We need an open-top CO2 laser cutter for cloth, with a powered feed that brings in the next length from the roll. The buyer is a dealer who equips small garment and upholstery workshops. They install the machines and keep them running, so their fitters must be able to change worn drive parts and the laser tube with hand tools. Plan on 300 a year.

It has to cut a field of 1600 mm across the cloth by 1000 mm along it, with an 80 W laser, at 800 mm/s across and 400 mm/s along. Feed is 150 mm/s. Work runs from thin polyester to 15 mm wadding, up to 20 kg spread over the bed. The roll stand is behind, and pieces come off at the front onto tables 750 mm high. Keep it within 2.6 m wide, 2.0 m deep, 1.25 m high and 500 kg. People push it into place by hand, then it must stand firm. The rooms are full of lint, and fallen scrap must come out without tools.

The site has 230 V single phase; our cabinet may draw 1100 W. Separate units supply the rest: extraction of 1000 m³/h on a 150 mm hose, cooling water on 8 mm bore hoses, and air at 0.5 bar on a 6 mm hose. The laser must go off if the water stops or someone opens the tube's housing, and nothing may restart by itself after a stop. The beam is open, so it's Class 4 under EN 60825-1; the room and eyewear are the customer's job. We have a general machine works with welding, machining, sheet metal and coating, and suppliers for castings, mouldings, rubber, extrusions, springs, gears and electronics.

# The design

**What the cloth and the room demand**

Cloth is light but limp, and full of holes once cut. It must be carried, not pushed. The moving masses are small, so speed and stiffness over a 2 m span settle the axes. The load cases are 20 kg on the bed, fast reversals of the gantry, and the pull needed to drag a loaded bed forward.

| Choice | Taken | Rejected, and why |
|---|---|---|
| Feed | endless steel mesh on two rollers | pinch rollers over a fixed bed: loose pieces stay behind |
| Laser | fixed tube, three mirrors | tube on the gantry: 3 kg more on 12 kg, with water and 28 kV in moving hoses and leads |
| Axis drive | toothed belts | 20 mm screw, 1.9 m long: whips near 700 rpm; 800 mm/s on a 20 mm lead needs 2400 rpm |
| Two gantry sides | one motor and a cross shaft | two motors: the sides can lose step with each other |

**Carrying light to a moving head**

The 1600 mm tube lies across the rear, behind a wall. Mirror 1 sends the beam forward, mirror 2 on the gantry turns it across, and mirror 3 turns it down, all at 900 mm height. The path to the head's mirror varies from about 0.8 to 3.4 m, so the spot will vary somewhat over the field.

The lens barrel slides 25 mm in its sleeve under a thumb screw. This lifts the nozzle over 15 mm wadding, which passes the rear wall through an 18 mm gap above the mesh.

The gantry beam is an aluminium section 35 mm high with the rail on top. Its hollow returns the belt and its rear lip holds the cable chain. Over 1786 mm, with I = 163,000 mm⁴, the beam, rail and a 1 kg head sag it about 0.55 mm.

**Force on each axis**

A 20-to-60-tooth reduction and a 30-tooth output pulley give 30 mm per motor turn, or 0.15 mm per full step.

| Axis | Needed | Available (running figures are estimates) |
|---|---|---|
| Across | (1 kg + 1 kg for rotor, pulleys and belt) × 8 m/s² + 15 N drag = 31 N | 80 N: 0.38 N m at 1600 rpm from a 1.2 N m motor |
| Along | (12 kg + 1.6 kg likewise) × 4 m/s² + 30 N drag = 84 N | 130 N: 0.62 N m at 800 rpm from a 2 N m motor |
| Feed | about 120 N × 0.06 m = 7 N m | 12 N m: 1.2 N m at 240 rpm from a 4.5 N m motor, through 10:1 |

The 12 mm cross shaft takes 0.93 N m to each side. Over 1 m it winds up 930 × 1000 / (80,000 × 2036) = 0.006 rad, or 0.08 mm at the belt. On the head drive, 200 N of belt pull overhangs the nearer 6001 bearing by 17 mm. That alone loads the bearing with 200 × 33/16 = 412 N, against a rating near 5 kN.

**A bed that breathes**

The mesh slides on eight perforated slats over three 40 × 40 × 2 tubes. The middle tube takes about 125 N of the 200 N load and sags 0.6 mm over 1716 mm. The front roller drives, so the top run is pulled tight. The rear roller has 22 mm of outward adjustment.

Smoke goes down through the mesh into a closed box and out at the left. The slits that the mesh runs through total 2 × 6.5 × 1716 mm, or 0.022 m². At 1000 m³/h that should hold some 220 Pa under cloth covering the bed, still to be tested. It presses the 2.2 m² between the box's ends down with 480 N, so the feed's pull must be worked out anew, or the draught throttled during the feed. Two drawers on the box's floor catch scrap.

**Pieces and processes**

At 300 a year, laser cutting and folding need no press tools. The beam takes about 565 m of section a year, which suits an extrusion of its own.

| Pieces | Material | Process and what it asks |
|---|---|---|
| Posts, rails, bed bearers | S235 tube | sawn square, welded; closed tubes need vents |
| Conveyor side members | S235, 3 mm | laser, fold; open channels give access to bearings |
| Cabinet skins, shelf, lid, doors | DC01, 1 to 2 mm | laser, fold; open flanges |
| Decks under the rails | S235, 3 mm | laser; clearance holes to set the rails parallel |
| Roller cores | S235 | sawn, turned, laser-cut, welded; journals ground afterwards |
| Roller covers | NBR | moulded onto the core |
| Slats, electrical panel | galvanised DX51D | laser, fold |
| Beam, rail bearers, chain trough, end stops | 6063-T6 | extruded, sawn, drilled |
| End plates, carriage, pillow blocks | 6061-T6 | laser-cut plate; bearing seats bored |
| Reducer bodies, head block, mirror plates | 6061-T6 | milled |
| Nozzle, lens barrel, sleeve | 6061-T6 | turned |
| Drive shafts | hardened shaft steel | cut from ground bar; flats ground |
| Tube saddles, wear strips, mesh guides | acetal | milled, or sawn from strip |

Motors, rails, belts, pulleys, mesh, bearing units, laser tube, optics, gas springs and electrical units are bought.

**Wires, water and stopping**

The electrical panel stands in the right bay. The high-voltage lead has its own conduit to the tube. Two cable chains carry the air hose and moving leads.

A fan blows air into this bay through a foam mat, under a cover that pulls off by hand. Blowing outward, it would draw unfiltered air in through the slots and door gaps, and lint on mains parts can burn. At an estimated 25 m³/h, the air leaves through some 0.02 m² of slots and gaps at 25 / 3600 / 0.02 = 0.35 m/s, which keeps lint from drifting in.

The stop button, key switch and a lid switch are in series with the coil of the contactor that feeds the laser and motor supplies. Only the key's start position pulls it in, so nothing restarts by itself after the button or the lid has cut it. A small board also blocks the laser unless water flows and the lid is shut. Its relay does not latch: with that contact alone, the laser would be enabled again when the water returns. A second contact is therefore in series with the contactor's coil, so that a water failure also waits for the key; the axes must then be homed again.

**Building and servicing it**

1. Weld and coat the base, then fit feet and castors.
2. Fit slats, rollers, mesh and feed drive.
3. Lower in the wired panel.
4. Fit decks, rails and cross shaft, then the gantry built on the bench.
5. Clamp in the tube, fit its mirror and hoses, and lower the hood.
6. Align the mirrors and test the stop circuit.

The reducer motors slide 3 mm either way to tension their belts. A new belt for the gantry's reducer passes through a 4 mm gap between shafts once a coupling is slid back. The tube lifts out under the hinged lid after four cap screws and its connections are undone.

**Check against the brief**

| Target | Verdict |
|---|---|
| Field 1600 × 1000 mm | met: 1610 × 1010 mm between buffers |
| 800, 400 and 150 mm/s | to be tested; force margins above, the feed's without the draught |
| 80 W laser; cloth to 15 mm wadding | tube and clearance met; cutting to be tested |
| 20 kg on the bed | strength met: with suction and the bed's own weight the middle tube takes 610 N, and 610 × 1716 / 8 / 3470 mm³ = 38 MPa against 235 MPa; it then sags 2.8 mm, so the focus there must be worked out, and the tube deepened if the cut suffers |
| 750 mm tables | met: mesh at 747 mm, feet wound out 3 mm |
| 2.6 × 2.0 × 1.25 m | met with lid, doors and drawers shut: 2.36 m from the exhaust spigot to a castor turned outward, 1.77 m over the rear guard, 1.11 m over the hinges |
| 500 kg | to be weighed: estimated at 405 to 450 kg |
| Pushed by hand, stands firm | to be tested: castors clear the floor by 7 mm on the feet at their base setting |
| 230 V, 1100 W | to be measured: supplies total 550 + 350 + 53 = 953 W before losses, so below 87% efficiency the motor currents must come down |
| Extraction, water, air | connections met; flows to be tested |
| Laser off without water or with the lid open; no restart | laser off: met in the circuit for water; not for the lid, since one switch with spring-opened contacts serves both circuits and a stuck plunger would leave the laser on: a second, positively opened switch must be added, lid switch margin to be tested; no restart: met in the circuit, since the stop button, the lid and a water failure each drop the contactor until the key is turned to start |
| Lint | rails: to be tested, with wipers on the blocks; electrical bay: to be tested, with filtered air flowing out of its openings at about 0.35 m/s; before release the bay's temperature must be measured with the mat partly clogged |
| Scrap without tools | met, but the drawers need 1.27 m clear behind, so the roll stand must move; whether it can is still to be asked of the dealer |
| Worn drive parts and tube changed with hand tools | met for belts, motors and tube; the 6001 bearings are fixed to their shafts with retaining compound, so they need a puller |
| 300 a year | processes suit it; shop hours not costed |
| Class 4, open beam | as accepted; room controls are essential. Missed on the machine: EN 60825-1 also asks for a remote interlock connector, an emission warning and a beam stop, which must be added |

Weak spots:

- The steppers run without encoders, so a lost step goes unnoticed until the next homing.
- The gas springs lift the shut lid slightly. The switch plunger is drawn 4 mm in, and such switches close at about 1.5 to 2 mm, so the margin left must be measured.
- Nothing detects smouldering scrap, so the machine must not run unattended. The instructions call for an extinguisher and the extraction's switch within the operator's reach, since the draught would fan a fire, and for the drawers to be emptied before anyone leaves the room.

design.py (build123d, millimetres) builds the pieces and their assembly, and ends with product, the parts list, where each made piece names the folder of its shop programs. Its other words: bodies: what moves as one, the first standing still; joins: how the copies of a body hold; joints: a tree, each at 0 in the pose drawn; stops: copies that meet at the end of a range; loops: pins that close a linkage; couples: gears, screws, belts and cables; followers: pushed along until they touch; cables: drawn only; order: each copy with the way it comes from, and how far; show: about six seconds of the product at work; carries: the load of its use; yearly: how many are made in a year; spec: the ratings, loads, sizes and flows of such a product; drives: what moves each axis; tools: tool points with their payload. Part 1 of 5:

FILE: design.py
"""Open-top CO2 laser cloth cutter, field 1600 x 1000, with a wire-mesh conveyor."""

import math
from contextlib import contextmanager
from itertools import pairwise

from build123d import *


# ---------------------------------------------------------------- sizes
# Base
HALF = 1140  # half the cabinet's width
DEPTH = 1400
POST, SMALL_POST = 70, 60  # square tube
BASE_Z, WINDOW_Z, MID_Z, TOP_Z = 135, 330, 400, 740  # underside, top of the windows, floor of the bays, top of the base
TOP_RAIL_H = 40
WINDOW_POST_X = 400
POST_X = HALF - POST / 2
SKIN, LONG_BEND_R = 1.5, 3  # cabinet sheet; inside radius of the folds that run across the machine
EDGE_BREAK = 0.3  # cut edges of sheet and tube are brushed or tumbled to this before welding and coating; drawn square
PAD_T = 10  # foot and castor plates
CASTOR_X, CASTOR_Y, CASTOR_BOLTS = 1090, 260, (60, 80)
APRON_Z, APRON_T, APRON_FLANGE = 540, 2, 46
TRIM_H, TRIM_T, TRIM_SCREWS = 30, 4, [205 * k for k in range(-4, 5)]
BAR_Y, BAR_TOP, BAR_HALF, BAR_T = 2, 613, 855, 2  # black bar: face, top, half length, sheet
BAR_SCREWS, BAR_SCREW_Y, FRAME_PLAY = (-750, -250, 250, 750), 36, 6  # slots take up the welded frame's errors
WEAR_Y, WEAR_W, WEAR_T, WEAR_SCREWS = 18, 20, 10, (-800, -400, 0, 400, 800)  # strips under the mesh's return run
PAN_T, PAN_STEP, HATCH_Z = 1.2, (125, 460), 480  # suction box: floor, foot of its slope, top of the drawers' opening
DRAWER_W, DRAWER_L, DRAWER_H, DRAWER_T, DRAWER_GUIDE, DRAWER_PLAY = 832, 1270, 50, 0.8, 20, 1
TRAY_W, TRAY_L = 220, 1256  # bay floor
EXHAUST_D, EXHAUST_Y, EXHAUST_Z, EXHAUST_L = 150, 1030, 515, 330
GRILLE_D, GRILLE_SLOT, GRILLE_PITCH, GRILLE_SLOTS = 144, 12, 14, 10  # keeps offcuts out of the hose
CROSSING_Y, CROSSING_Z = 98, 428  # where the feed motor's lead crosses
FAN_AT, INLET_AT, AIR_AT = (141, 135), (141, 48), (146, 270)  # on the right rear cheek
FAN_BOLTS, INLET_BOLTS = 71.5, 40
FILTER_W, FILTER_D, FILTER_FOOT, FILTER_H = 84, 76, 3, 8  # over the fan's slots: frame, mat, seat of the screws, thickness of the mat
GROMMET_HOLE, UNION_HOLE, BUTTON_HOLE, LOCK_HOLE = 25, 14.3, 22.3, 19.3
CLINCH_HOLE = {3: 4.2, 4: 5.4, 5: 6.4, 6: 8.7}  # self-clinching nuts
RIVET_HOLE, RIVET_HEAD, RIVET_L = 7, 8.2, 12.5  # M5 blind rivet nuts, their small heads sunk flush
TRAY_EARTH, FRAME_EARTH_Y = (195, 130), 1150  # studs: from the tray's web, from the cabinet's end; the frame's own

# Conveyor
MEMBER_X, MEMBER_W, MEMBER_H, MEMBER_T = 858, 80, 135, 3
MEMBER_Z = TOP_Z - MEMBER_H
MEMBER_Y = (-125, 1640)
INNER_POST_Y = SKIN + POST / 2
DRAWER_X = MEMBER_X - DRAWER_PLAY - DRAWER_W / 2
ROLLER_Y, ROLLER_Z, ROLLER_D, ROLLER_L = -65, 685, 120, 1660
ROLLER_PITCH = 1600
ROLLER_YS = (ROLLER_Y, ROLLER_Y + ROLLER_PITCH)
CORE_D, CORE_WALL, FLUTES = 110, 3, 48
STUB_D, JOURNAL_D, STUB_IN, STUB_SHOULDER, STUB_OUT, DRIVE_OUT = 30, 25, 120, 20, 70, 97
DISC_T, DISC_AT, PLUG_WELD, JOURNAL_STOCK = 6, (-116, -9), 7, 0.45
KEY_W, KEY_H, KEY_L, KEY_DEPTH, KEY_AT = 8, 7, 22, 4, 83  # DIN 6885
UNIT_BOLTS, UNIT_EAR, UNIT_FOOT, UNIT_TILT, UNIT_GRUB = 99, 15.5, 14, 35, 31  # UCFL205
UNIT_HOLE, UNIT_WASHER, JOURNAL_SLOT = 15, 2.5, 30  # the units take M14 bolts, with a washer on each side
EAR_Y, EAR_Z = (UNIT_BOLTS / 2 * f(math.radians(UNIT_TILT)) for f in (math.cos, math.sin))
JACK_Y, JACK_OFF, JACK_L, TAKE_UP = 1464, 9, 45, (-10, 22)
GUARD_T, GUARD_Y, GUARD_LIP, GUARD_SCREW_YS = 1.2, 1645, 50, (1430, 1610)  # round the rear roller
MESH_W, MESH_WIRES, MESH_ROWS, WIRE, LINK = 1650, 282, 21, 1.4, 0.6
BED_Z = ROLLER_Z + ROLLER_D / 2 + LINK + WIRE
TRACK_W, TRACK_L, TRACK_ZS, TRACK_YS, TRACK_SCREW_ZS = 30, 60, (616, 749), (100, 1300), (640, 690)  # guides at the mesh's edges
BEARER, BEARER_YS, BAFFLE_ZS = 40, (30, 700, 1370), (628, 743.5)
SLATS, SLAT_PITCH, SLAT_W, SLAT_H, SLAT_L, SLAT_SCREW = 8, 208, 160, 14, 1376, 89
SLAT_XS = [(k - (SLATS - 1) / 2) * SLAT_PITCH for k in range(SLATS)]
SLAT_Z = ROLLER_Z + ROLLER_D / 2 - SLAT_H
EDGE_X, EDGE_Y, EDGE_L, EDGE_SCREW_X, EDGE_SCREWS = 868, 635, 1400, 14, (-500, 0, 500)
CAP_W, COVER_W, LID_TAB, TAB_SCREWS = 83, 125, 14, (-15, 15)  # roller box
CAP_Y = MEMBER_Y[0] - 2 * SKIN
COVER_Y = CAP_Y + SKIN + COVER_W / 2
FEED_C, FEED_DROP, FEED_FACE_X, FEED_PULLEY_X = 236.3, 30, 948, 900  # 5M belt of 140 teeth
FEED_Y = ROLLER_Y + math.sqrt(FEED_C**2 - FEED_DROP**2)
FEED_Z = ROLLER_Z - FEED_DROP
FEED_PLATE_T, FEED_BOLTS = 5, 54
FEED_SLOTS = [(u, w) for u in (-35, 35) for w in (30, 49)]
CLOTH = [(-790, 1500), (-790, 345), (-200, 305), (-205, 20), (10, -35), (70, -15), (250, 30), (460, 25), (580, -20), (655, -20), (655, 1500)]
CLOTH_CUT = [(490, 55), (590, 42), (595, 72), (535, 82)]

# Belt drives, HTD 3M and 5M, 15 wide
BELT_W, HUB_L, FLANGE_T, FACE_W = 15, 7.5, 1.2, 16.6
PULLEY_L = HUB_L + 2 * FLANGE_T + FACE_W
PULLEY_MID = HUB_L + FLANGE_T + FACE_W / 2
PULLEY_R = 30 * 3 / (2 * math.pi)  # pitch radius of the axis pulleys
SHAFT_D, SHAFT_H, SHAFT_FLAT, FLAT_L = 12, 36, 5.6, 8
BEARING_D, BEARING_W, BEARING_LIP = 28, 8, 24  # 6001
SEAT_D, LEAD_IN = BEARING_D - 0.02, 0.5  # N7
BORE_CLIP, SHAFT_CLIP = (29.4, 1.3, 1.2), (11.5, 1.1, 1)  # DIN 472 and 471: the groove's diameter and width, the ring's thickness
REDUCER_C, REDUCER_BASE, BELT_TAKE_UP = 72.5, 7, 3  # 3M belt of 90 teeth; the motor slides this far either way
BOSS_XS, BEARING_XS, REDUCER_HUB, OUTPUT_HUB = (-27, 3), (-25, -9), 32, -55  # along the shaft, from its middle
MOTOR_FACE, MOTOR_PLATE_T, MOTOR_PLATE_HALF, NUT_BAR = 34, 5, 33, (56, 10, 4)
REDUCER_BOLTS = [(-19, -29), (29, -29), (-19, 45), (-19, 95)]
REDUCER_SHAFT_L, SHAFT_GAP, COUPLING_L = 114, 4, 40  # a new belt passes between the shafts' ends
COUPLING_AT, HALF_SHAFT_AT = (REDUCER_SHAFT_L + SHAFT_GAP) / 2, REDUCER_SHAFT_L / 2 + SHAFT_GAP
REDUCER_FLATS = [REDUCER_SHAFT_L / 2 + x for x in (REDUCER_HUB - HUB_L / 2, OUTPUT_HUB + HUB_L / 2)]  # under the set screws
REDUCER_GROOVES = [REDUCER_SHAFT_L / 2 + x for x in (BEARING_XS[0] + BEARING_W, BEARING_XS[1] - SHAFT_CLIP[1])]
BORE_CLIP_X = BEARING_XS[1] + BEARING_W + 0.1
COUPLING_SCREWS = [(10, 5, s * 15) for s in (-1, 1)]
MOTOR_S, MOTOR_BOLTS, MOTOR_PILOT, MOTOR_FLANGE = 56.4, 47.14, 38.1, 5  # NEMA 23
X_MOTOR_L, Y_MOTOR_L, MOTOR_HOLE = 56, 76, 38.5
IDLER_MID, IDLER_L, PLATE_T = 16, 28.5, 12
CLAMP_H, CLAMP_BOLTS, CLAMP_SIZE = 12, (30, 22), (45, 30)
CLAMP_GAP, CLAMP_TEETH = 1, 14  # the belt is 1.2 thick between its teeth

# Rails, size 15
RAIL_H, RAIL_PITCH, RAIL_SINK, GUIDE_H, BLOCK_L, BLOCK_BOLTS = 15, 60, 5.3, 28, 61.4, 26
BLOCK_THREAD = 5  # HGH15CA
X_RAIL_L, Y_RAIL_L, X_TRAVEL, Y_TRAVEL = 1710, 1100, 1610, 1010
CARRIAGE_HALF, END_HALF = 35, 66  # of the plates that meet the buffers
BUFFER_D, BUFFER_L, BUFFER_STUD, BUFFER_Z = 20, 15, 18, 30
STOP_LEG, STOP_T, STOP_W, STOP_BOLTS = 40, 6, 24, (18, 32)
X_STOP = (X_TRAVEL / 2 + CARRIAGE_HALF + BUFFER_L, 1)  # the angle's heel from the rail's middle; its foot points outward
Y_STOP = (Y_TRAVEL / 2 + END_HALF + BUFFER_L + STOP_T, -1)  # and here inward

# Y axis
DECK_T, DECK_XS, DECK_YS = 3, (900, 1104), (3, 1338)
DECK_Z = TOP_Z + DECK_T
DECK_SCREW_XS, DECK_SCREW_YS, HOOD_SCREW_X = (920, 1085), (250, 700, 1150), 1122
GUIDE_X, GUIDE_Y, GUIDE_W, GUIDE_TALL, GUIDE_L = 1010, 670, 40, 60, 1200  # the bearers of the Y rails
GUIDE_BOLTS, TENSION_BOLTS, TENSION_Z = (-500, -170, 170, 500), (555, 585), 22
GUIDE_Z = DECK_Z + GUIDE_TALL
SHIM_T = 2  # packs under the bearers level the rails to the bed
WALL_Y, WALL_T, WALL_GAP_X, WALL_GAP = 1340, 2, 900, 25
SHAFT_Y, SHAFT_Z, REDUCER_X = WALL_Y - SHAFT_H, 804, -45
Y_BELT_X, Y_BELT_C = 962, 1209
IDLER_Y = SHAFT_Y - Y_BELT_C
PILLOW_X = GUIDE_X - GUIDE_W / 2 - PLATE_T
PILLOW_FACES, PILLOW_GAP = (-PILLOW_X - PLATE_T, PILLOW_X), 35  # all seats open to the left; a second block stands inboard of each pulley
HALF_SHAFT_LS = [abs(x - REDUCER_X) - HALF_SHAFT_AT for x in (PILLOW_FACES[0], PILLOW_FACES[1] + BEARING_W)]
HALF_SHAFT_FLATS = [Y_BELT_X - PULLEY_MID + HUB_L / 2 - s * REDUCER_X - HALF_SHAFT_AT for s in (-1, 1)]
SENSOR_L, SENSOR_S, SENSOR_BOLTS, SENSOR_SEAT, SENSOR_GAP = 36, 18, (18, 29), 14, 3  # home sensors; the screws count from the active face
Y_SENSOR_Y, X_SENSOR_X = 1240, 772

# Gantry; its y sizes count from the lens axis
HEAD_X, HEAD_Y = 655, 245
END_Z, END_T, END_IN = GUIDE_Z + GUIDE_H, 10, 893
BEAM_Z, BEAM_H, BEAM_HALF, BEAM_FRONT, BEAM_REAR = END_Z + END_T, 35, 942, 35, 93
BEAM_BOLTS = [(x, y) for x in (905, 930) for y in (48, 80)]
X_RAIL_Y, X_BELT_Y, Y_BLOCK_Y, Y_CLAMP_Y = 48, 80, 60, 88
X_BELT_C, X_PULLEY_Z = 1995, BEAM_Z + SHAFT_H
X_REDUCER_Y = X_BELT_Y + OUTPUT_HUB + PULLEY_MID
X_IDLER_SLOTS, X_IDLER_FOOT, FOOT_T = (-11, 11), 20, 8
X_RANGE = [s * X_TRAVEL / 2 - HEAD_X for s in (-1, 1)]
Y_RANGE = [GUIDE_Y - Y_BLOCK_Y + s * Y_TRAVEL / 2 - HEAD_Y for s in (-1, 1)]

# Cable chains, 10 x 20 inside
CHAIN_W, CHAIN_INSIDE, CHAIN_H, CHAIN_R, TROUGH_W, TROUGH_T, LINK_BOLTS = 27, 20, 16, 48, 29, 2, (16, 28)
X_CHAIN_Y, X_CHAIN_Z, X_CHAIN_FIXED, X_CHAIN_BEND, X_CHAIN_END = BEAM_REAR + TROUGH_W / 2, BEAM_Z + 2.5 + CHAIN_H / 2, 60, -115, -20
Y_CHAIN_X, Y_CHAIN_Z, Y_CHAIN_FIXED, Y_CHAIN_BEND, Y_CHAIN_END = 1050, DECK_Z + TROUGH_T + CHAIN_H / 2, 655, 822, 122
TROUGH_YS, TROUGH_SCREW_Y, DECK_HOLE_YS = (610, 1322), 1315, (32, 570)

# Optics; the head's sizes count from the middle of its mirror
LIGHT_X, LIGHT_Z, TUBE_X, TUBE_Y = -1050, 900, -80, 1465
TUBE_D, TUBE_L, SADDLE_XS = 80, 1600, (-400, 400)
SADDLE_T, SADDLE_HALF, SADDLE_GAP, SADDLE_BOLT_Y, SADDLE_SLOT, SADDLE_FEET = 20, 58, 2, 50, (44, -34), [(34, -35), (34, 35)]
MIRROR_D, MIRROR_T, MOUNT, MOUNT_T, MOUNT_GAP, STAND_T = 25, 3, 48, 12, 3, 8
RING_D, RING_L, RING_BORE, RING_THREAD = 27, 7, 18, 9  # M27 x 1
ADJUSTERS, SPRINGS, SPRING_L, STAND_BOLTS = [(-18, 18), (18, 18), (0, -19)], [(-18.5, 10), (18.5, 10)], 8, [(-12, -38), (12, -38)]
STAND_H, STAND_W, STAND_DROP = LIGHT_Z - BEAM_Z, 58, 48
MIRROR_FOOT_T, MIRROR_FOOT_W, MIRROR_FOOT_L, MIRROR_FOOT_BOLTS, MIRROR_SHIFT = 3, 40, 40, [(-11, -30), (11, -30)], 7
NIPPLE_AT, NIPPLE_R, INLET_L, CRADLE_FLARE = TUBE_L / 2 - 45, 35, 25, 15
CARRIAGE_Z, CARRIAGE_T, CARRIAGE_FRONT, FACE_T = BEAM_Z + BEAM_H + GUIDE_H - LIGHT_Z, 10, 30, 5
FACE_BOLTS, HEAD_BOLTS, BRACKET_BOLTS = (-28, 28), [(-14, -20), (6, -20)], [(-6, 77), (6, 77)]
BLOCK_XS, BLOCK_BOTTOM = (-22, 18), -34
SLEEVE_D, SLEEVE_L, SPIGOT_D, SPIGOT_L, BARREL_D, BORE_D = 34, 35, 30, 8, 24, 16
SPIGOT_PRESS, BARREL_PLAY, BARREL_ROOM, HEAD_THREAD, NOZZLE_NOSE, POINTER_D = 0.035, 0.06, 13, 8, 3, 9
FOCUS, FOCAL, LENS_D, LENS_T, THUMB_Z = (-4, 21), 50.8, 20, 2, -58
LENS_Z = BED_Z + 1 + FOCAL - LENS_T / 2 - LIGHT_Z  # its seat
NOZZLE_D, NOZZLE_L, NOZZLE_CONE, NOZZLE_THREAD, AIR_PORT = 28, 56, 26, 22, 35  # M22 x 1
NOZZLE_TOP = BLOCK_BOTTOM - SLEEVE_L - FOCUS[1]
NOZZLE_TIP = NOZZLE_TOP - NOZZLE_L
BARREL_L, BARREL_NECK, BARREL_THREAD, NOZZLE_TAP, LENS_PLAY = 47, 9, 7.5, 8, 0.1
POINTER_AT, POINTER_TILT, HOLDER_D, HOLDER_L = (-42, -105), 42, 16, 35

# Hood and tube housing
ARM_W, NOSE_Z, NOSE_R, KNEE_Y, ARM_Z = 245, 1032, 6, 260, 1062
ARM_X = HALF - ARM_W / 2
LEG_W, VALANCE = 40, 70
FASCIA_Y, FASCIA_Z, RIDGE_Y, RIDGE_Z = 1090, ARM_Z - VALANCE, 1320, 1100
ARM_END = FASCIA_Y + (RIDGE_Y - FASCIA_Y) * (ARM_Z - FASCIA_Z) / (RIDGE_Z - FASCIA_Z)
HINGE_Y, HINGE_XS, HINGE_UP, HINGE_BOLTS = 1366, (-900, 0, 900), 4, (18, 13)
LID_T, RIDGE_R, LID_KNEE, REAR_Y, REAR_Z, LID_Z = SKIN, 6, 1480, 1600, 1020, 885
SHELF_Z, SHELF_LIP_Z, SHELF_HALF, WEB_X, WEB_Y = BEAM_Z, 900, HALF - 5, 885, WALL_Y + 12
STRUT_L, STRUT_STROKE, STRUT_X = 365, 150, HALF - SKIN - PAD_T  # gas springs of the lid
STRUT_TOP, STRUT_FOOT = (1456, 1080), (1540, 872)  # y and z of their pins
HINGE_RIB_XS = (-920, 0, 920)  # a rib behind each hinge keeps the lid down on its switch against the gas springs
WALL_FLANGE, RELIEF, TAIL_YS, TAIL_SCREW_Y = 30, 2, (1420, 1565), STRUT_FOOT[0]  # each side wall's tail is screwed to the shelf under its gas spring
WALL_EARTH_Y, HOOD_EARTH_Y, LID_EARTH_Z = 600, 640, 1020
RISER_XS, RISER_Y, Y_LEAD_X = (965, 1040), 1373, 105  # cable holes
CONDUIT_D, CONDUIT_ZS = 28, (735, 881)  # the conduits end 40 over the shelf, where no leak reaches
FLOW_AT, WATER_XS, WATER_Z, DRAIN_D, DRAINS = (-700, 1540), (780, -300), 862, 9, [(x, 1555) for x in (-980, -780, 700, 840)]
LID_SWITCH_X, LID_SWITCH_Z, LID_SWITCH_T, LID_SWITCH_BOLTS, STRIKER_Z, PLUNGER_RANGE = 1080, 885, 16, (-10, 10), 942, [-2, 4]
CONSOLE_TILT = math.degrees(math.atan((ARM_Z - NOSE_Z) / KNEE_Y))
KEYPAD_AT, KEYPAD_STUDS, METER_AT, METER_STUDS, STOP_AT, KEY_SWITCH_AT = (5, 80), (170, 105), (-35, 190), (-34, 34), (55, 192), (12, 335)
LABEL, LABEL_AT = (150, 200), (-1038, 878)
SOCKETS = [(95, 937), (95, 855)]

# Doors
DOOR_LEG, DOOR_GAP, PIVOT_IN, PIVOT_UP, PIVOT_SILL, LOCK_DOWN = 22, 3, 12, 10, 15, 40
UPPER_YS, UPPER_ZS, UPPER_T, LUG_T = (140, 1170), (770, 980), 1, 8
STAY_Y, STAY_TOP, STAY_FOOT, STAY_L, STAY_PLATE_T = 480, (1106.5, 1010), (1119, 865), 240, 2  # stays of the arm doors: x and z of their pins
UPPER_OPENING = (UPPER_YS[1] - UPPER_YS[0], UPPER_ZS[1] - UPPER_ZS[0])
LOWER_W, LOWER_H = (DEPTH - 2 * POST - SMALL_POST) / 2, TOP_Z - TOP_RAIL_H - MID_Z
LOWER_DOORS = [(-1, -1), (1, -1), (1, 1)]  # side, and the end at which each is hung
SHELF_REAR = REAR_Y - DOOR_LEG

# Electrical panel in the right bay: width, height, depth, then y and z of the middle
PANEL_X, PANEL_T, PANEL_YS, PANEL_FLANGE, PANEL_SCREWS = 946, 2, (125, 1275), 30, (200, 700, 1200)
PANEL_SCREW_X = PANEL_X + 16
APPARATUS = {
    "Controller": [(110, 175, 35, 200, 595)], "Logic supply": [(82, 99, 30, 325, 545)],
    "Axis driver": [(34, 118, 76, 420, 590), (34, 118, 76, 480, 590)], "Feed driver": [(52, 151, 97, 550, 590)],
    "Motor supply": [(115, 215, 30, 650, 610)], "Contactor": [(45, 78, 85, 810, 590)], "Breaker": [(36, 85, 70, 875, 590)],
    "Laser supply": [(230, 165, 90, 1110, 595)]}
POLES = {"Controller": 12, "Logic supply": 5, "Axis driver": 4, "Feed driver": 6, "Motor supply": 9, "Contactor": 6, "Breaker": 4, "Laser supply": 12}
PLUGS, PLUG_ROW = (-26, -13, 0, 13, 26), -22  # 24 V, flow switch, lid switch, laser enable, pointer
PLUG_SPANS = (3.96, 2.5, 4, 5, 2)  # over the outer pins: JST VH 2, XH 2, PH 3, XH 3 and PH 2 ways
BOARD, BOARD_BOLTS, BOARD_AT, STANDOFF = (90, 60, 1.6), (80, 50), (325, 655), 8
DUCT_Z, DUCT_L, DUCT_SCREWS, EARTH_YS, EARTH_Z = 440, 1100, (-500, 0, 500), (915, 940, 965), 520

# ---------------------------------------------------------------- features
X, Y, Z = Vector(1, 0, 0), Vector(0, 1, 0), Vector(0, 0, 1)
SIDES = (-1, 1)
UP = (Align.CENTER, Align.CENTER, Align.MIN)
CUT = Mode.SUBTRACT
PITCH = {3: 0.5, 4: 0.7, 5: 0.8, 6: 1, 8: 1.25, 12: 1.75, 16: 2}


def frame(origin, x_dir, z_dir):
    return Plane(Vector(origin), x_dir, z_dir).location


def seats(points, way):
    """Places at the points, with z along way."""
    return [Plane(Vector(p), z_dir=way).location for p in points]


def grid(across, along, z=0):
    return [(u * across / 2, v * along / 2, z) for u in SIDES for v in SIDES]


def corners(x0, x1, y0, y1):
    return [(x0, y0), (x1, y0), (x1, y1), (x0, y1)]


def row(length):
    """The screws of a rail."""
    count = int((length - 12) // RAIL_PITCH) + 1
    return [(k - (count - 1) / 2) * RAIL_PITCH for k in range(count)]


def stop_row(heel, foot):
    """The screws of a rail's two end stops."""
    return [s * (heel + foot * u) for s in SIDES for u in STOP_BOLTS]


def block(xs, ys, zs, mode=Mode.ADD):
    with Locations(tuple((a + b) / 2 for a, b in (xs, ys, zs))):
        Box(*(abs(b - a) for a, b in (xs, ys, zs)), mode=mode)


def pegs(d, length, points, way, mode=Mode.ADD):
    with Locations(*seats(points, way)):
        Cylinder(d / 2, length, align=UP, mode=mode)


def holes(d, depth, points, way):
    pegs(d, depth, points, way, CUT)


def blind_threads(d, depth, points, way):
    holes(d, depth, points, way)
    holes(round(d - PITCH[d], 1), depth + 2 * PITCH[d] + 0.1, points, way)


def countersinks(d, depth, points, way):
    """For ISO 10642 screws."""
    with Locations(*seats(points, -way)):
        CounterSinkHole(round(d * 1.12, 1) / 2, 1.12 * d, depth, counter_sink_angle=90)


def rivet_holes(wall, points, way):
    with Locations(*seats(points, -way)):
        CounterSinkHole(RIVET_HOLE / 2, RIVET_HEAD / 2, wall, counter_sink_angle=90)


def lead_ins(d, points, way):
    with Locations(*seats(points, way)):
        Cone(d / 2 + LEAD_IN, d / 2 - LEAD_IN, 2 * LEAD_IN, align=UP, mode=CUT)


def slots(width, play, depth, points, along, way):
    with BuildSketch(*[Plane(Vector(p), along, way) for p in points]) as slot:
        SlotCenterToCenter(play, width)
    extrude(slot.sketch, depth, dir=way, mode=CUT)


def outline(plane, points, rounds=()):
    """A polygon; rounds gives the radius at some of its corners."""
    with BuildSketch(plane) as face:
        with BuildLine():
            Polyline(*points, close=True)
        make_face()
        for corner, radius in rounds:
            fillet(face.vertices().sort_by_distance(Vector(corner))[0], radius)
    return face.sketch


def turned(profile, mode=Mode.ADD):
    """A body of (radius, z) points about z."""
    revolve(outline(Plane.XZ, profile), Axis.Z, mode=mode)


def bent(plane, line, t, radius=None):
    """The section of folded sheet that lies to the left of the line, with its inside radius (one thickness)."""
    points, radius = [Vector(p) for p in line], radius or t
    ways = [(b - a).normalized() for a, b in pairwise(points)]
    lefts = [Z.cross(way) for way in ways]
    back = [p + (m + n) * (t / (1 + m.dot(n))) for p, m, n in zip(points, lefts[:1] + lefts, lefts + lefts[-1:])]
    rounds = []
    for p, q, (a, b) in zip(points[1:], back[1:], pairwise(ways)):
        inner, outer = (q, p) if a.cross(b).Z > 0 else (p, q)
        rounds += [(inner, radius), (outer, radius + t)]
    return outline(plane, points + back[::-1], rounds)


def flange(a, b, out, up, leg, t, radius=None):
    """A square flange along the outside corner a to b of a panel that ends where the bend begins."""
    run = Vector(b) - Vector(a)
    extrude(bent(Plane(Vector(a), out, out.cross(up)), [(-4 * t, 0), (0, 0), (0, leg)], t, radius), run.length, dir=run.normalized())


def pan(half, ys, face, leg, t):
    """A panel at z = face with four flanges behind it."""
    x, (y0, y1) = half - 2 * t, ys
    block((-x, x), (y0 + 2 * t, y1 - 2 * t), (face - t, face))
    for y, out in ((y0, -Y), (y1, Y)):
        flange((-x, y, face), (x, y, face), out, -Z, leg, t)
    for s in SIDES:
        flange((s * half, y0 + 2 * t, face), (s * half, y1 - 2 * t, face), X * s, -Z, leg, t)


def box_tube(w, h, wall, length):
    with BuildSketch() as section:
        RectangleRounded(w, h, 2 * wall)
        RectangleRounded(w - 2 * wall, h - 2 * wall, wall, mode=CUT)
    extrude(section.sketch, length / 2, both=True)


def hexagon(flats, z0, z1, mode=Mode.ADD):
    with BuildSketch(Plane.XY.offset(z0)) as face:
        RegularPolygon(flats / 2, 6, major_radius=False)
    extrude(face.sketch, z1 - z0, mode=mode)


def handed(side):
    """Turns the right-hand piece that is being built into the left-hand one."""
    if side < 0:
        mirror(about=Plane.YZ, mode=Mode.REPLACE)


# ---------------------------------------------------------------- base
def make_corner_post():
    with BuildPart() as post:
        box_tube(POST, POST, 3, TOP_Z - BASE_Z)
    return post.part


def vented_tube(size, length):
    with BuildPart() as tube:
        box_tube(size, size, 2, length)
        holes(4.5, 2, [(0, -size / 2, 0)], Y)  # weld vent
    return tube.part


def make_long_rail():
    return vented_tube(POST, 2 * (HALF - POST))


def pivot_holes(face, wall):
    """For the doors' pivots, at both ends of a rail; the spare ones vent the tube."""
    holes(5.2, wall, [(POST / 2 - PIVOT_IN, face, s * (DEPTH / 2 - POST - PIVOT_SILL)) for s in SIDES], Y * -math.copysign(1, face))


def make_side_rail():
    with BuildPart() as rail:
        box_tube(POST, POST, 2, DEPTH - 2 * POST)
        pivot_holes(POST / 2, 2)
    return rail.part


def make_window_post():
    return vented_tube(SMALL_POST, WINDOW_Z - BASE_Z - POST)


def make_top_rail():
    with BuildPart() as rail:
        box_tube(POST, TOP_RAIL_H, 3, DEPTH - 2 * POST)
        rivet_holes(3, [(x - POST_X, TOP_RAIL_H / 2, y - DEPTH / 2) for x in (DECK_SCREW_XS[1], HOOD_SCREW_X) for y in DECK_SCREW_YS], -Y)
        pivot_holes(-TOP_RAIL_H / 2, 3)
    return rail.part


def make_mullion():
    return vented_tube(SMALL_POST, LOWER_H)


def make_inner_post():
    with BuildPart() as post:
        box_tube(POST, POST, 3, MEMBER_Z - MID_Z)
        holes(4.5, 3, [(-POST / 2, 0, 0)], X)  # weld vent
    return post.part


def make_foot_plate():
    with BuildPart() as plate:
        with BuildSketch():
            RectangleRounded(POST - 4, POST - 4, 5)
        extrude(amount=PAD_T)
        holes(16, PAD_T, [(0, 0, 0)], Z)
    return plate.part


def make_castor_plate():
    with BuildPart() as plate:
        with BuildSketch():
            RectangleRounded(90, 110, 5)
        extrude(amount=PAD_T)
        holes(8, PAD_T, grid(*CASTOR_BOLTS), Z)
    return plate.part


def cheek_panel():
    w, h, notch = HALF - POST - MEMBER_X, TOP_Z - MID_Z, MEMBER_Z - MID_Z
    extrude(outline(Plane.XY, [(0, 0), (w, 0), (w, h), (MEMBER_W, h), (MEMBER_W, notch), (0, notch)]), SKIN / 2, both=True)


def make_cheek():
    with BuildPart() as cheek:
        cheek_panel()
    return cheek.part


def make_service_cheek():
    with BuildPart() as cheek:
        cheek_panel()
        with BuildSketch(Plane.XY.offset(-SKIN)):
            with Locations(FAN_AT):
                for k in range(-4, 5):
                    with Locations((0, 8 * k)):
                        SlotOverall(74 - 2 * k * k, 5)
                with GridLocations(FAN_BOLTS, FAN_BOLTS, 2, 2):
                    Circle(2.25)
            with Locations(INLET_AT):
                Rectangle(28, 48)
                with GridLocations(INLET_BOLTS, 1, 2, 1):
                    Circle(2.25)
            with Locations(AIR_AT):
                Circle(UNION_HOLE / 2)
        extrude(amount=2 * SKIN, mode=CUT)
    return cheek.part


def make_apron():
    with BuildPart() as apron:
        h = APRON_Z - MID_Z
        extrude(bent(Plane.YZ, [(APRON_FLANGE, h), (0, h), (0, 0)], APRON_T), MEMBER_X, both=True)
        holes(CLINCH_HOLE[4], APRON_T, [(x, 0, h - TRIM_H / 2) for x in TRIM_SCREWS], Y)
        holes(CLINCH_HOLE[4], APRON_T, [(x, BAR_SCREW_Y, h) for x in BAR_SCREWS], -Z)
    return apron.part


def make_rear_apron():  # closes the suction box between the drawers and the mesh
    with BuildPart() as apron:
        h = BAR_TOP - HATCH_Z
        extrude(bent(Plane.YZ, [(WEAR_Y + WEAR_W / 2, h), (0, h), (0, 0)], APRON_T), MEMBER_X, both=True)
        slots(4.5, FRAME_PLAY, APRON_T, [(x, WEAR_Y, h) for x in WEAR_SCREWS], X, -Z)
    return apron.part


def make_apron_strip():
    with BuildPart() as strip:
        Box(2 * MEMBER_X, TRIM_T, TRIM_H)
        holes(4.5, TRIM_T, [(x, -TRIM_T / 2, 0) for x in TRIM_SCREWS], Y)
    return strip.part


def make_black_bar():
    with BuildPart() as bar:
        h = BAR_TOP - APRON_Z
        extrude(bent(Plane.YZ, [(WEAR_Y + WEAR_W / 2, h), (BAR_Y, h), (BAR_Y, 0), (APRON_FLANGE, 0)], BAR_T), BAR_HALF, both=True)
        slots(4.5, FRAME_PLAY, BAR_T, [(x, BAR_SCREW_Y, 0) for x in BAR_SCREWS], X, Z)
        slots(4.5, FRAME_PLAY, BAR_T, [(x, WEAR_Y, h) for x in WEAR_SCREWS], X, -Z)
    return bar.part


def bevelled(width, t, run, drop):
    """The section of a strip that the mesh slides on, with a lead-in at each edge."""
    half = [(width / 2, 0), (width / 2, t - drop), (width / 2 - run, t)]
    return half + [(-u, v) for u, v in half[::-1]]


WEAR_SECTION, TRACK_SECTION = bevelled(WEAR_W, WEAR_T, 5, 3), bevelled(TRACK_L, TRACK_W, 8, 8)


def make_wear_strip():
    with BuildPart() as strip:
        extrude(outline(Plane.XY, WEAR_SECTION), BAR_HALF, both=True)
        holes(4, WEAR_T, [(0, 0, z) for z in WEAR_SCREWS], Y)
    return strip.part


def bay_tray(side):
    with BuildPart() as tray:
        h = MEMBER_Z - MID_Z
        extrude(bent(Plane.XZ, [(26, h), (0, h), (0, 0), (TRAY_W, 0)], SKIN), TRAY_L / 2, both=True)
        holes(GROMMET_HOLE, SKIN, [(0, CROSSING_Y - DEPTH / 2, CROSSING_Z - MID_Z)], X)
        holes(4, SKIN, [(TRAY_EARTH[0], e * (DEPTH / 2 - TRAY_EARTH[1]), 0) for s, e in LOWER_DOORS if s == side], Z)
        if side < 0:
            for k in range(GRILLE_SLOTS):
                u = (k - (GRILLE_SLOTS - 1) / 2) * GRILLE_PITCH
                chord = round(math.sqrt((GRILLE_D - GRILLE_SLOT) ** 2 - 4 * u * u))
                slots(GRILLE_SLOT, chord, SKIN, [(0, EXHAUST_Y - DEPTH / 2 + u, EXHAUST_Z - MID_Z)], Z, X)
        else:
            holes(4, SKIN, [(TRAY_EARTH[0], FRAME_EARTH_Y - DEPTH / 2, 0)], Z)
            holes(4.5, SKIN, [(PANEL_SCREW_X - MEMBER_X, y - DEPTH / 2, 0) for y in PANEL_SCREWS], Z)
            slots(5, 60, SKIN, [(165, -540 + 14 * k, 0) for k in range(20)], X, Z)  # cooling air leaves here
        handed(side)
    return tray.part


def make_left_bay_tray():
    return bay_tray(-1)


def make_right_bay_tray():
    return bay_tray(1)


def make_suction_pan():
    with BuildPart() as trough:
        y, z = PAN_STEP
        line = [(APRON_FLANGE - 2, APRON_Z - MID_Z - 3), (y, z - MID_Z), (y, 0), (DEPTH - APRON_T, 0)]
        extrude(bent(Plane.YZ, line, PAN_T, LONG_BEND_R), MEMBER_X, both=True)
    return trough.part


def make_drawer_guide():
    with BuildPart() as guide:
        box_tube(DRAWER_GUIDE, DRAWER_GUIDE, SKIN, DRAWER_L - 2 * APRON_T)
    return guide.part


def make_scrap_drawer():
    with BuildPart() as drawer:
        pan(DRAWER_W / 2, (0, DRAWER_L), 0, DRAWER_H, DRAWER_T)
    return drawer.part


def make_drawer_front():  # laps the opening all round; its top is folded to a pull
    with BuildPart() as front:
        top = HATCH_Z - MID_Z + 18
        extrude(bent(Plane.YZ, [(28, top - 15), (28, top), (0, top), (0, -8)], SKIN), DRAWER_X - 2, both=True)
    return front.part


def make_exhaust_spigot():  # for 150 mm hose
    with BuildPart() as spigot:
        with BuildSketch():
            Circle(EXHAUST_D / 2)
            Circle(EXHAUST_D / 2 - SKIN, mode=CUT)
        extrude(amount=EXHAUST_L)
    return spigot.part


def make_exhaust_panel():
    with BuildPart() as panel:
        with BuildSketch():
            Rectangle(LOWER_W, LOWER_H)
            with Locations((0, EXHAUST_Z - MID_Z - LOWER_H / 2)):
                Circle(EXHAUST_D / 2 + 0.05, mode=CUT)
        extrude(amount=SKIN)
    return panel.part


# ---------------------------------------------------------------- conveyor
def member_nuts(side):
    """Size, places and facing of the nuts inside a side member's flanges."""
    t = MEMBER_T
    top = [(EDGE_X + EDGE_SCREW_X, EDGE_Y + y) for y in EDGE_SCREWS] + [(DECK_SCREW_XS[0], y) for y in DECK_SCREW_YS]
    box = [(CAP_W / 2 + u, CAP_Y + LID_TAB, t) for u in TAB_SCREWS] + [(CAP_W - LID_TAB, COVER_Y + u, t) for u in TAB_SCREWS]
    guard = [(MEMBER_W / 2, y, t) for y in GUARD_SCREW_YS]
    feed = [(6, [(FEED_FACE_X - MEMBER_X - w, FEED_Y + u, t) for u, w in FEED_SLOTS], Z)]
    return [(5, [(x - MEMBER_X, y, MEMBER_H - t) for x, y in top], -Z), (4, box + guard, Z)] + feed * (side < 0)


def side_member(side):
    with BuildPart() as member:
        t, axis, (front, rear) = MEMBER_T, ROLLER_Z - MEMBER_Z, ROLLER_YS
        section = bent(Plane.XZ.offset(-MEMBER_Y[0]), [(MEMBER_W, MEMBER_H), (0, MEMBER_H), (0, 0), (MEMBER_W, 0)], t)
        extrude(section, MEMBER_Y[1] - MEMBER_Y[0], dir=Y)
        slots(JOURNAL_SLOT, 140, t, [(0, front - 70, axis), (0, rear + 60, axis)], Y, X)  # the rollers go in from the ends
        holes(UNIT_HOLE, t, [(0, front + s * EAR_Y, axis + s * EAR_Z) for s in SIDES], X)
        slots(UNIT_HOLE, TAKE_UP[1] - TAKE_UP[0], t, [(0, rear + sum(TAKE_UP) / 2 + s * EAR_Y, axis + s * EAR_Z) for s in SIDES], Y, X)
        holes(5.5, t, [(0, y, z - MEMBER_Z) for y in TRACK_YS for z in TRACK_SCREW_ZS], X)
        for d, points, way in member_nuts(side):
            holes(CLINCH_HOLE[d], t, points, -way)
        handed(side)
    return member.part


def make_left_side_member():
    return side_member(-1)


def make_right_side_member():
    return side_member(1)


def make_bulkhead():  # closes a side member where it leaves the bay
    with BuildPart() as plate:
        points = corners(0, MEMBER_W - MEMBER_T, 0, MEMBER_H - 2 * MEMBER_T)
        extrude(outline(Plane.XY, points, [(p, 5) for p in points[::3]]), SKIN / 2, both=True)
    return plate.part


def make_nip_guard():  # the mesh runs onto the rear roller from below
    with BuildPart() as guard:
        t, top = GUARD_T, MEMBER_H + 1 + GUARD_T
        line = [(DEPTH + 1, -t), (GUARD_Y, -t), (GUARD_Y, top), (GUARD_Y - GUARD_LIP, top)]
        extrude(bent(Plane.YZ, [(y - DEPTH, z) for y, z in line], t, LONG_BEND_R), MEMBER_X + MEMBER_W, both=True)
        slots(4.5, FRAME_PLAY, t, [(s * (MEMBER_X + MEMBER_W / 2), y - DEPTH, 0) for s in SIDES for y in GUARD_SCREW_YS], X, -Z)
    return guard.part


def make_mesh_guide():  # keeps both runs of the mesh on track
    with BuildPart() as guide:
        extrude(outline(Plane.XY, TRACK_SECTION), TRACK_ZS[1] - TRACK_ZS[0], dir=Z)
        blind_threads(5, 15, [(0, 0, z - TRACK_ZS[0]) for z in TRACK_SCREW_ZS], Y)
    return guide.part


def make_bed_baffle():  # closes the suction box between the two runs of the mesh
    with BuildPart() as baffle:
        extrude(bent(Plane.YZ, [(-SKIN, BAFFLE_ZS[1] - BAFFLE_ZS[0]), (-SKIN, 0), (WEAR_W - SKIN, 0)], SKIN, LONG_BEND_R), MEMBER_X, both=True)
    return baffle.part


def box_lid(width):
    with BuildPart() as lid:
        block((-width / 2, width / 2), (0, SKIN), (2 * SKIN, MEMBER_H + SKIN))
        flange((-25, 0, 0), (25, 0, 0), -Z, Y, 23, SKIN)  # screwed from below
        holes(4.5, SKIN, [(u, LID_TAB, 0) for u in TAB_SCREWS], Z)
    return lid.part


def make_box_cap():
    return box_lid(CAP_W)


def make_box_cover():
    return box_lid(COVER_W)


def make_jack_lug():
    with BuildPart() as lug:
        block((0, 22), (-13, 13), (-4, 4))
        holes(6, 8, [(JACK_OFF, 0, -4)], Z)
    return lug.part


def make_bed_bearer():
    with BuildPart() as bearer:
        box_tube(BEARER, BEARER, 2, 2 * MEMBER_X)
        holes(3.3, 2, [(0, BEARER / 2, x - SLAT_SCREW) for x in SLAT_XS], -Y)  # for tapping screws
    return bearer.part


SLAT_SCREWS = [(s * SLAT_SCREW, y - BEARER_YS[1]) for s, y in zip((-1, 1, -1), BEARER_YS)]


def make_bed_slat():  # hat section with suction holes
    with BuildPart() as slat:
        top, foot = SLAT_W / 2, SLAT_SCREW + 8
        line = [(-foot, 0), (1 - top, 0), (1 - top, SLAT_H - 1), (top - 1, SLAT_H - 1), (top - 1, 0), (foot, 0)]
        extrude(bent(Plane.XZ, line, 1), SLAT_L / 2, both=True)
        holes(25, 1, [(40 * (-1) ** k, 50 * k, SLAT_H) for k in range(-13, 14)], -Z)
        holes(4.5, 1, [(x, y, 0) for x, y in SLAT_SCREWS], Z)
    return slat.part


def make_edge_strip():
    with BuildPart() as strip:
        extrude(bent(Plane.XZ, [(-58, 10), (-SKIN, 10), (-SKIN, 0), (24, 0)], SKIN), EDGE_L / 2, both=True)
        holes(5.5, SKIN, [(EDGE_SCREW_X, y, 0) for y in EDGE_SCREWS], Z)
    return strip.part


def make_roller_tube():
    with BuildPart() as tube:
        with BuildSketch():
            Circle(CORE_D / 2)
            Circle(CORE_D / 2 - CORE_WALL, mode=CUT)
        extrude(amount=ROLLER_L / 2, both=True)
        for way in (X.rotate(Axis.Z, 45 + 90 * k) for k in range(4)):  # plug welds to the inner discs, dressed flush
            holes(PLUG_WELD, 2 * CORE_WALL, [way * (CORE_D / 2) + Z * (s * (ROLLER_L / 2 + DISC_AT[0] + DISC_T / 2)) for s in SIDES], -way)
    return tube.part


def sleeve_outline():
    rib = [(0, 0), (0.25, 0), (0.5, 0.6), (0.75, 0.6)]  # part of the pitch, depth
    return [tuple((ROLLER_D / 2 - deep) * f(2 * math.pi * (k + part) / FLUTES) for f in (math.cos, math.sin)) for k in range(FLUTES) for part, deep in rib]


def make_roller_sleeve():
    with BuildPart() as sleeve:
        extrude(outline(Plane.XY, sleeve_outline()), ROLLER_L / 2, both=True)
        Cylinder(CORE_D / 2, ROLLER_L, mode=CUT)
    return sleeve.part


def make_roller_disc():
    with BuildPart() as disc:
        Cylinder(CORE_D / 2 - CORE_WALL - 0.2, DISC_T, align=UP)
        holes(STUB_D + 0.3, DISC_T, [(0, 0, 0)], Z)
        holes(7, DISC_T, [(33, 0, 0)], Z)  # weld vent
    return disc.part


def stub_profile(out, stock=0):
    """The journals keep stock until the core is welded; then both are ground in one setting, true to the tube."""
    r, j = STUB_D / 2, JOURNAL_D / 2 - 0.01 + stock
    return [(0, out), (j - 1, out), (j, out - 1), (j, STUB_SHOULDER + 2.5), (r, STUB_SHOULDER), (r, -STUB_IN), (0, -STUB_IN)]


def make_roller_stub():
    with BuildPart() as stub:
        turned(stub_profile(STUB_OUT))
    return stub.part


def make_drive_stub():
    with BuildPart() as stub:
        turned(stub_profile(DRIVE_OUT))
        slots(KEY_W, KEY_L - KEY_W, KEY_H, [(0, JOURNAL_D / 2 - KEY_DEPTH, KEY_AT)], Z, Y)
    return stub.part


def make_feed_bracket():
    with BuildPart() as bracket:
        t, floor = FEED_PLATE_T, MEMBER_Z - FEED_Z - FEED_PLATE_T
        extrude(bent(Plane.YZ, [(floor, 60), (floor, 0), (42, 0)], t), 55, both=True)
        holes(50.4, t, [(0, 0, 0)], Z)
        holes(6.6, t, grid(FEED_BOLTS, FEED_BOLTS), Z)
        slots(6.6, 8, t, [(u, floor, w) for u, w in FEED_SLOTS], X, Y)  # belt tension
    return bracket.part


# ---------------------------------------------------------------- Y axis
TROUGH_SCREWS = [Y_CHAIN_FIXED - u for u in LINK_BOLTS] + [TROUGH_SCREW_Y]


def deck(side):
    with BuildPart() as plate:
        block([x - GUIDE_X for x in DECK_XS], DECK_YS, (0, DECK_T))
        holes(6.6, DECK_T, [(x - GUIDE_X, y, 0) for x in DECK_SCREW_XS for y in DECK_SCREW_YS], Z)  # room to set the rails parallel
        holes(6.6, DECK_T, [(0, GUIDE_Y + y, 0) for y in GUIDE_BOLTS], Z)
        if side > 0:  # cable ways and the top of the electrical panel
            holes(GROMMET_HOLE, DECK_T, [(Y_CHAIN_X - GUIDE_X, y, 0) for y in DECK_HOLE_YS], Z)
            holes(3, DECK_T, [(Y_CHAIN_X - GUIDE_X, y, 0) for y in TROUGH_SCREWS], Z)
            holes(4.5, DECK_T, [(PANEL_SCREW_X - GUIDE_X, y, 0) for y in PANEL_SCREWS], Z)
        handed(side)
    return plate.part


def make_left_deck():
    return deck(-1)


def make_right_deck():
    return deck(1)


GUIDE_SECTION = [corners(-GUIDE_W / 2, GUIDE_W / 2, SHIM_T, GUIDE_TALL), corners(5 - GUIDE_W / 2, GUIDE_W / 2 - 3, SHIM_T + 8, GUIDE_TALL - 8)]


def make_rail_bearer():
    with BuildPart() as bearer:
        for points, mode in zip(GUIDE_SECTION, (Mode.ADD, CUT)):
            extrude(outline(Plane.XY, points), GUIDE_L / 2, both=True, mode=mode)
        holes(4, 8, [(0, GUIDE_TALL, u) for u in row(Y_RAIL_L)], -Y)
        holes(5, 8, [(0, GUIDE_TALL, u) for u in stop_row(*Y_STOP)], -Y)
        holes(6, 8, [(0, SHIM_T, u) for u in GUIDE_BOLTS], Y)
        holes(5, 5, [(-GUIDE_W / 2, TENSION_Z, s * u) for s in SIDES for u in TENSION_BOLTS], X)
    return bearer.part


def make_end_stop():  # carries a buffer in line with the travel
    with BuildPart() as angle:
        extrude(outline(Plane.XY, [(0, 0), (STOP_LEG, 0), (STOP_LEG, STOP_T), (STOP_T, STOP_T), (STOP_T, STOP_LEG), (0, STOP_LEG)]), STOP_W / 2, both=True)
        holes(5.5, STOP_T, [(u, 0, 0) for u in STOP_BOLTS], Y)
        holes(6, STOP_T, [(0, BUFFER_Z, 0)], X)
    return angle.part


PILLOW_SCREWS = [(GUIDE_Y + u - SHAFT_Y, DECK_Z + TENSION_Z - SHAFT_Z) for u in TENSION_BOLTS]


def make_pillow_block():
    with BuildPart() as pillow:
        floor = DECK_Z + SHIM_T - SHAFT_Z
        points = [(-90, floor), (22, floor), (22, 22), (-72, 22), (-90, -26)]
        extrude(outline(Plane.XY, points, [(p, 8) for p in points[2:]]), PLATE_T, dir=Z)
        holes(SEAT_D, BEARING_W, [(0, 0, 0)], Z)
        lead_ins(SEAT_D, [(0, 0, 0)], Z)
        holes(BEARING_LIP, PLATE_T, [(0, 0, 0)], Z)
        holes(5.5, PLATE_T, [(u, v, 0) for u, v in PILLOW_SCREWS], Z)
        holes(3, PLATE_T, [(Y_SENSOR_Y - SHAFT_Y, END_Z - SENSOR_GAP - u - SHAFT_Z, 0) for u in SENSOR_BOLTS], Z)
    return pillow.part


TENSION_SLOTS = [(GUIDE_Y - u - IDLER_Y, DECK_Z + TENSION_Z - SHAFT_Z) for u in TENSION_BOLTS]


def make_tension_plate():
    with BuildPart() as plate:
        floor = DECK_Z - SHAFT_Z  # its toe bears on the deck against the belt's pull
        points = [(-30, floor), (80, floor), (80, floor + 14), (10, 12), (-10, 12), (-30, -26)]
        extrude(outline(Plane.XY, points, [(p, 4) for p in points]), PLATE_T / 2, both=True)
        holes(6, PLATE_T, [(0, 0, -PLATE_T / 2)], Z)
        slots(8.5, 8, PLATE_T, [(u, v, -PLATE_T / 2) for u, v in TENSION_SLOTS], X, Z)
    return plate.part

def make_reducer_body():
    """One boss holds both bearings; the pulleys overhang it, so that their belt slips off sideways."""
    with BuildPart() as body:
        (x0, x1), base, back, (groove_d, groove_w, _) = BOSS_XS, REDUCER_BASE - SHAFT_H, REDUCER_C + MOTOR_PLATE_HALF, BORE_CLIP
        notch = [(MOTOR_FACE, -18), (x1 + 1, -18), (x1 + 1, 18), (MOTOR_FACE, 18)]  # the large pulley dips into the base
        points = [(x0, -36), (MOTOR_FACE, -36), *notch, (MOTOR_FACE, back), (x0, back)]
        extrude(outline(Plane.XY.offset(-SHAFT_H), points, [(p, 5.5) for p in notch[1:3]]), REDUCER_BASE, dir=Z)
        block(BOSS_XS, (-22, 22), (base, 22))
        block((MOTOR_FACE - MOTOR_PLATE_T, MOTOR_FACE), (REDUCER_C - MOTOR_PLATE_HALF, back), (base, 30))
        holes(BEARING_D, x1 - BEARING_XS[0], [(x1, 0, 0)], -X)  # H7
        lead_ins(BEARING_D, [(x1, 0, 0)], -X)
        holes(groove_d, groove_w, [(BORE_CLIP_X, 0, 0)], X)
        holes(BEARING_LIP, x1 - x0, [(x1, 0, 0)], -X)
        slots(MOTOR_HOLE, 2 * BELT_TAKE_UP, MOTOR_PLATE_T, [(MOTOR_FACE, REDUCER_C, 0)], Y, -X)
        slots(4.5, 2 * BELT_TAKE_UP, MOTOR_PLATE_T, [(MOTOR_FACE, REDUCER_C + u, v) for u, v, _ in grid(MOTOR_BOLTS, MOTOR_BOLTS)], Y, -X)
        holes(5.5, REDUCER_BASE, [(u, v, -SHAFT_H) for u, v in REDUCER_BOLTS], Z)
    return body.part


def make_nut_bar():  # behind the motor's slots
    with BuildPart() as bar:
        Box(*NUT_BAR)
        holes(4, NUT_BAR[2], [(s * MOTOR_BOLTS / 2, 0, -NUT_BAR[2] / 2) for s in SIDES], Z)
    return bar.part


def shaft(length, flats, grooves=()):
    with BuildPart() as bar:
        Cylinder(SHAFT_D / 2, length, align=UP)
        chamfer(bar.edges().filter_by(GeomType.CIRCLE), LEAD_IN)
        for z in flats:  # for the pulleys' set screws
            block((SHAFT_FLAT, SHAFT_D), (-SHAFT_D, SHAFT_D), (z - FLAT_L / 2, z + FLAT_L / 2), CUT)
        for z in grooves:
            turned(corners(SHAFT_CLIP[0] / 2, SHAFT_D, z, z + SHAFT_CLIP[1]), CUT)
    return bar.part


def make_reducer_shaft():
    return shaft(REDUCER_SHAFT_L, REDUCER_FLATS, REDUCER_GROOVES)


def make_left_half_shaft():
    return shaft(HALF_SHAFT_LS[0], HALF_SHAFT_FLATS[:1])


def make_right_half_shaft():
    return shaft(HALF_SHAFT_LS[1], HALF_SHAFT_FLATS[1:])


def make_clamp_pad():
    with BuildPart() as pad:
        with BuildSketch():
            RectangleRounded(*CLAMP_SIZE, 3)
        extrude(amount=CLAMP_H)
        holes(3.4, CLAMP_H, grid(*CLAMP_BOLTS), Z)
    return pad.part


TROUGH_SECTION = [(s * x, z) for s in SIDES for x, z in [(TROUGH_W / 2, TROUGH_T), (TROUGH_W / 2, 15), (TROUGH_W / 2 + TROUGH_T, 15), (TROUGH_W / 2 + TROUGH_T, 0)][::-s]]


def make_chain_trough():
    with BuildPart() as trough:
        extrude(outline(Plane.XZ, TROUGH_SECTION), TROUGH_YS[1] - TROUGH_YS[0], dir=Y)
        holes(3.4, TROUGH_T, [(0, y - TROUGH_YS[0], 0) for y in TROUGH_SCREWS], Z)
    return trough.part


# ---------------------------------------------------------------- gantry
STAND_SCREWS = [(u, MIRROR_FOOT_T - STAND_H, w) for u, w in MIRROR_FOOT_BOLTS]
MIRROR_1 = frame((LIGHT_X, TUBE_Y, LIGHT_Z), -X - Y, Y - X)
MIRROR_2 = frame((LIGHT_X, 0, LIGHT_Z), X - Y, -X - Y)
X_REDUCER = frame((X_BELT_C / 2, X_REDUCER_Y, X_PULLEY_Z), -Y, Z)
X_IDLER = frame((-X_BELT_C / 2, X_BELT_Y + IDLER_MID, X_PULLEY_Z), X, -Y)


def plan(place, points, origin=(0, 0)):
    """Where points of a placed piece lie over a plate that has this origin."""
    return [((place * Pos(p)).position.X - origin[0], (place * Pos(p)).position.Y - origin[1], 0) for p in points]


def end_plate(side):
    with BuildPart() as plate:
        origin, front, rear = (side * GUIDE_X, 0), Y_BLOCK_Y - END_HALF, Y_BLOCK_Y + END_HALF
        points = [(side * (x - GUIDE_X), y) for x, y in (corners(END_IN, 1104, front, rear) if side > 0 else
                  [(END_IN, 30), (955, 30), (993, front), (1078, front), (1078, rear), (END_IN, rear)])]
        extrude(outline(Plane.XY, points, [(p, 5) for p in points]), END_T, dir=Z)
        countersinks(4, END_T, [(u, Y_BLOCK_Y + v, END_T) for u, v, _ in grid(BLOCK_BOLTS, BLOCK_BOLTS)], -Z)
        countersinks(3, END_T, [(side * (Y_BELT_X - GUIDE_X) + v, Y_CLAMP_Y + u, END_T) for u, v, _ in grid(*CLAMP_BOLTS)], -Z)
        holes(5.5, END_T, [(side * (x - GUIDE_X), y, 0) for x, y in BEAM_BOLTS], Z)
        if side > 0:
            holes(5, END_T, plan(X_REDUCER, REDUCER_BOLTS, origin), Z)
            holes(3, END_T, [(Y_CHAIN_X - GUIDE_X, Y_CHAIN_END - u, 0) for u in LINK_BOLTS], Z)
        else:
            holes(5, END_T, plan(X_IDLER, [(u, 0, -X_IDLER_FOOT) for u in X_IDLER_SLOTS], origin), Z)
            holes(4, END_T, plan(MIRROR_2, STAND_SCREWS, origin), Z)
    return plate.part


def make_left_end_plate():
    return end_plate(-1)


def make_right_end_plate():
    return end_plate(1)


LIP_Y = BEAM_REAR + TROUGH_W
BEAM_SECTION = [  # outline with the chain's trough, the cell under the rail, the cell that the belt returns through
    [(BEAM_FRONT, 0), (LIP_Y + 2.5, 0), (LIP_Y + 2.5, 10), (LIP_Y, 10), (LIP_Y, 2.5), (BEAM_REAR, 2.5), (BEAM_REAR, BEAM_H), (BEAM_FRONT, BEAM_H)],
    corners(BEAM_FRONT + 3, 65, 5, BEAM_H - 7), corners(68, BEAM_REAR - 3, 5, BEAM_H - 3)]


def make_gantry_beam():
    with BuildPart() as beam:
        for points, mode in zip(BEAM_SECTION, (Mode.ADD, CUT, CUT)):
            extrude(outline(Plane.YZ, points), BEAM_HALF, both=True, mode=mode)
        holes(4, 7, [(x, X_RAIL_Y, BEAM_H) for x in row(X_RAIL_L)], -Z)
        holes(5, 7, [(x, X_RAIL_Y, BEAM_H) for x in stop_row(*X_STOP)], -Z)
        holes(5, 5, [(s * x, y, 0) for s in SIDES for x, y in BEAM_BOLTS], Z)
        holes(3.4, 2.5, [(X_CHAIN_FIXED + u, X_CHAIN_Y, 2.5) for u in LINK_BOLTS], -Z)
        holes(3, 5, [(X_SENSOR_X, CARRIAGE_FRONT + SENSOR_GAP + u, 0) for u in SENSOR_BOLTS], Z)
    return beam.part


def make_idler_block():
    with BuildPart() as angle:
        block((-22, 22), (-SHAFT_H, 12), (-PLATE_T, 0))
        block((-22, 22), (-SHAFT_H, FOOT_T - SHAFT_H), (-X_IDLER_FOOT - 8, 0))
        holes(6, PLATE_T, [(0, 0, 0)], -Z)
        slots(5.5, 6, FOOT_T, [(u, -SHAFT_H, -X_IDLER_FOOT) for u in X_IDLER_SLOTS], X, Y)  # belt tension
    return angle.part


# ---------------------------------------------------------------- head and mirrors
MIRROR_3 = frame((0, 0, 0), Y, X + Z)


def make_carriage():
    with BuildPart() as plate:
        block((-CARRIAGE_HALF, CARRIAGE_HALF), (CARRIAGE_FRONT, 98), (0, CARRIAGE_T))
        fillet(plate.edges().filter_by(Axis.Z).group_by(Axis.Y)[-1], 4)
        holes(4.5, CARRIAGE_T, [(u, X_RAIL_Y + v, 0) for u, v, _ in grid(BLOCK_BOLTS, BLOCK_BOLTS)], Z)
        countersinks(3, CARRIAGE_T, [(u, X_BELT_Y + v, CARRIAGE_T) for u, v, _ in grid(*CLAMP_BOLTS)], -Z)
        holes(4, CARRIAGE_T, [(u, v, 0) for u, v in BRACKET_BOLTS], Z)
        blind_threads(4, 9, [(u, CARRIAGE_FRONT, CARRIAGE_T / 2) for u in FACE_BOLTS], Y)
    return plate.part


def make_head_plate():
    with BuildPart() as plate:
        top, (x, z) = CARRIAGE_Z + CARRIAGE_T + 2, POINTER_AT
        points = [(x - 10, top), (x - 10, z - 10), (x + 10, z - 10), (x + 10, BLOCK_BOTTOM - 4), (CARRIAGE_HALF, BLOCK_BOTTOM - 4), (CARRIAGE_HALF, top)]
        extrude(outline(Plane.XZ, points, [(p, 4) for p in points]), FACE_T, dir=-Y)
        countersinks(4, FACE_T, [(u, -FACE_T, CARRIAGE_Z + CARRIAGE_T / 2) for u in FACE_BOLTS], Y)
        countersinks(4, FACE_T, [(u, 0, v) for u, v in HEAD_BOLTS + [POINTER_AT]], -Y)
    return plate.part
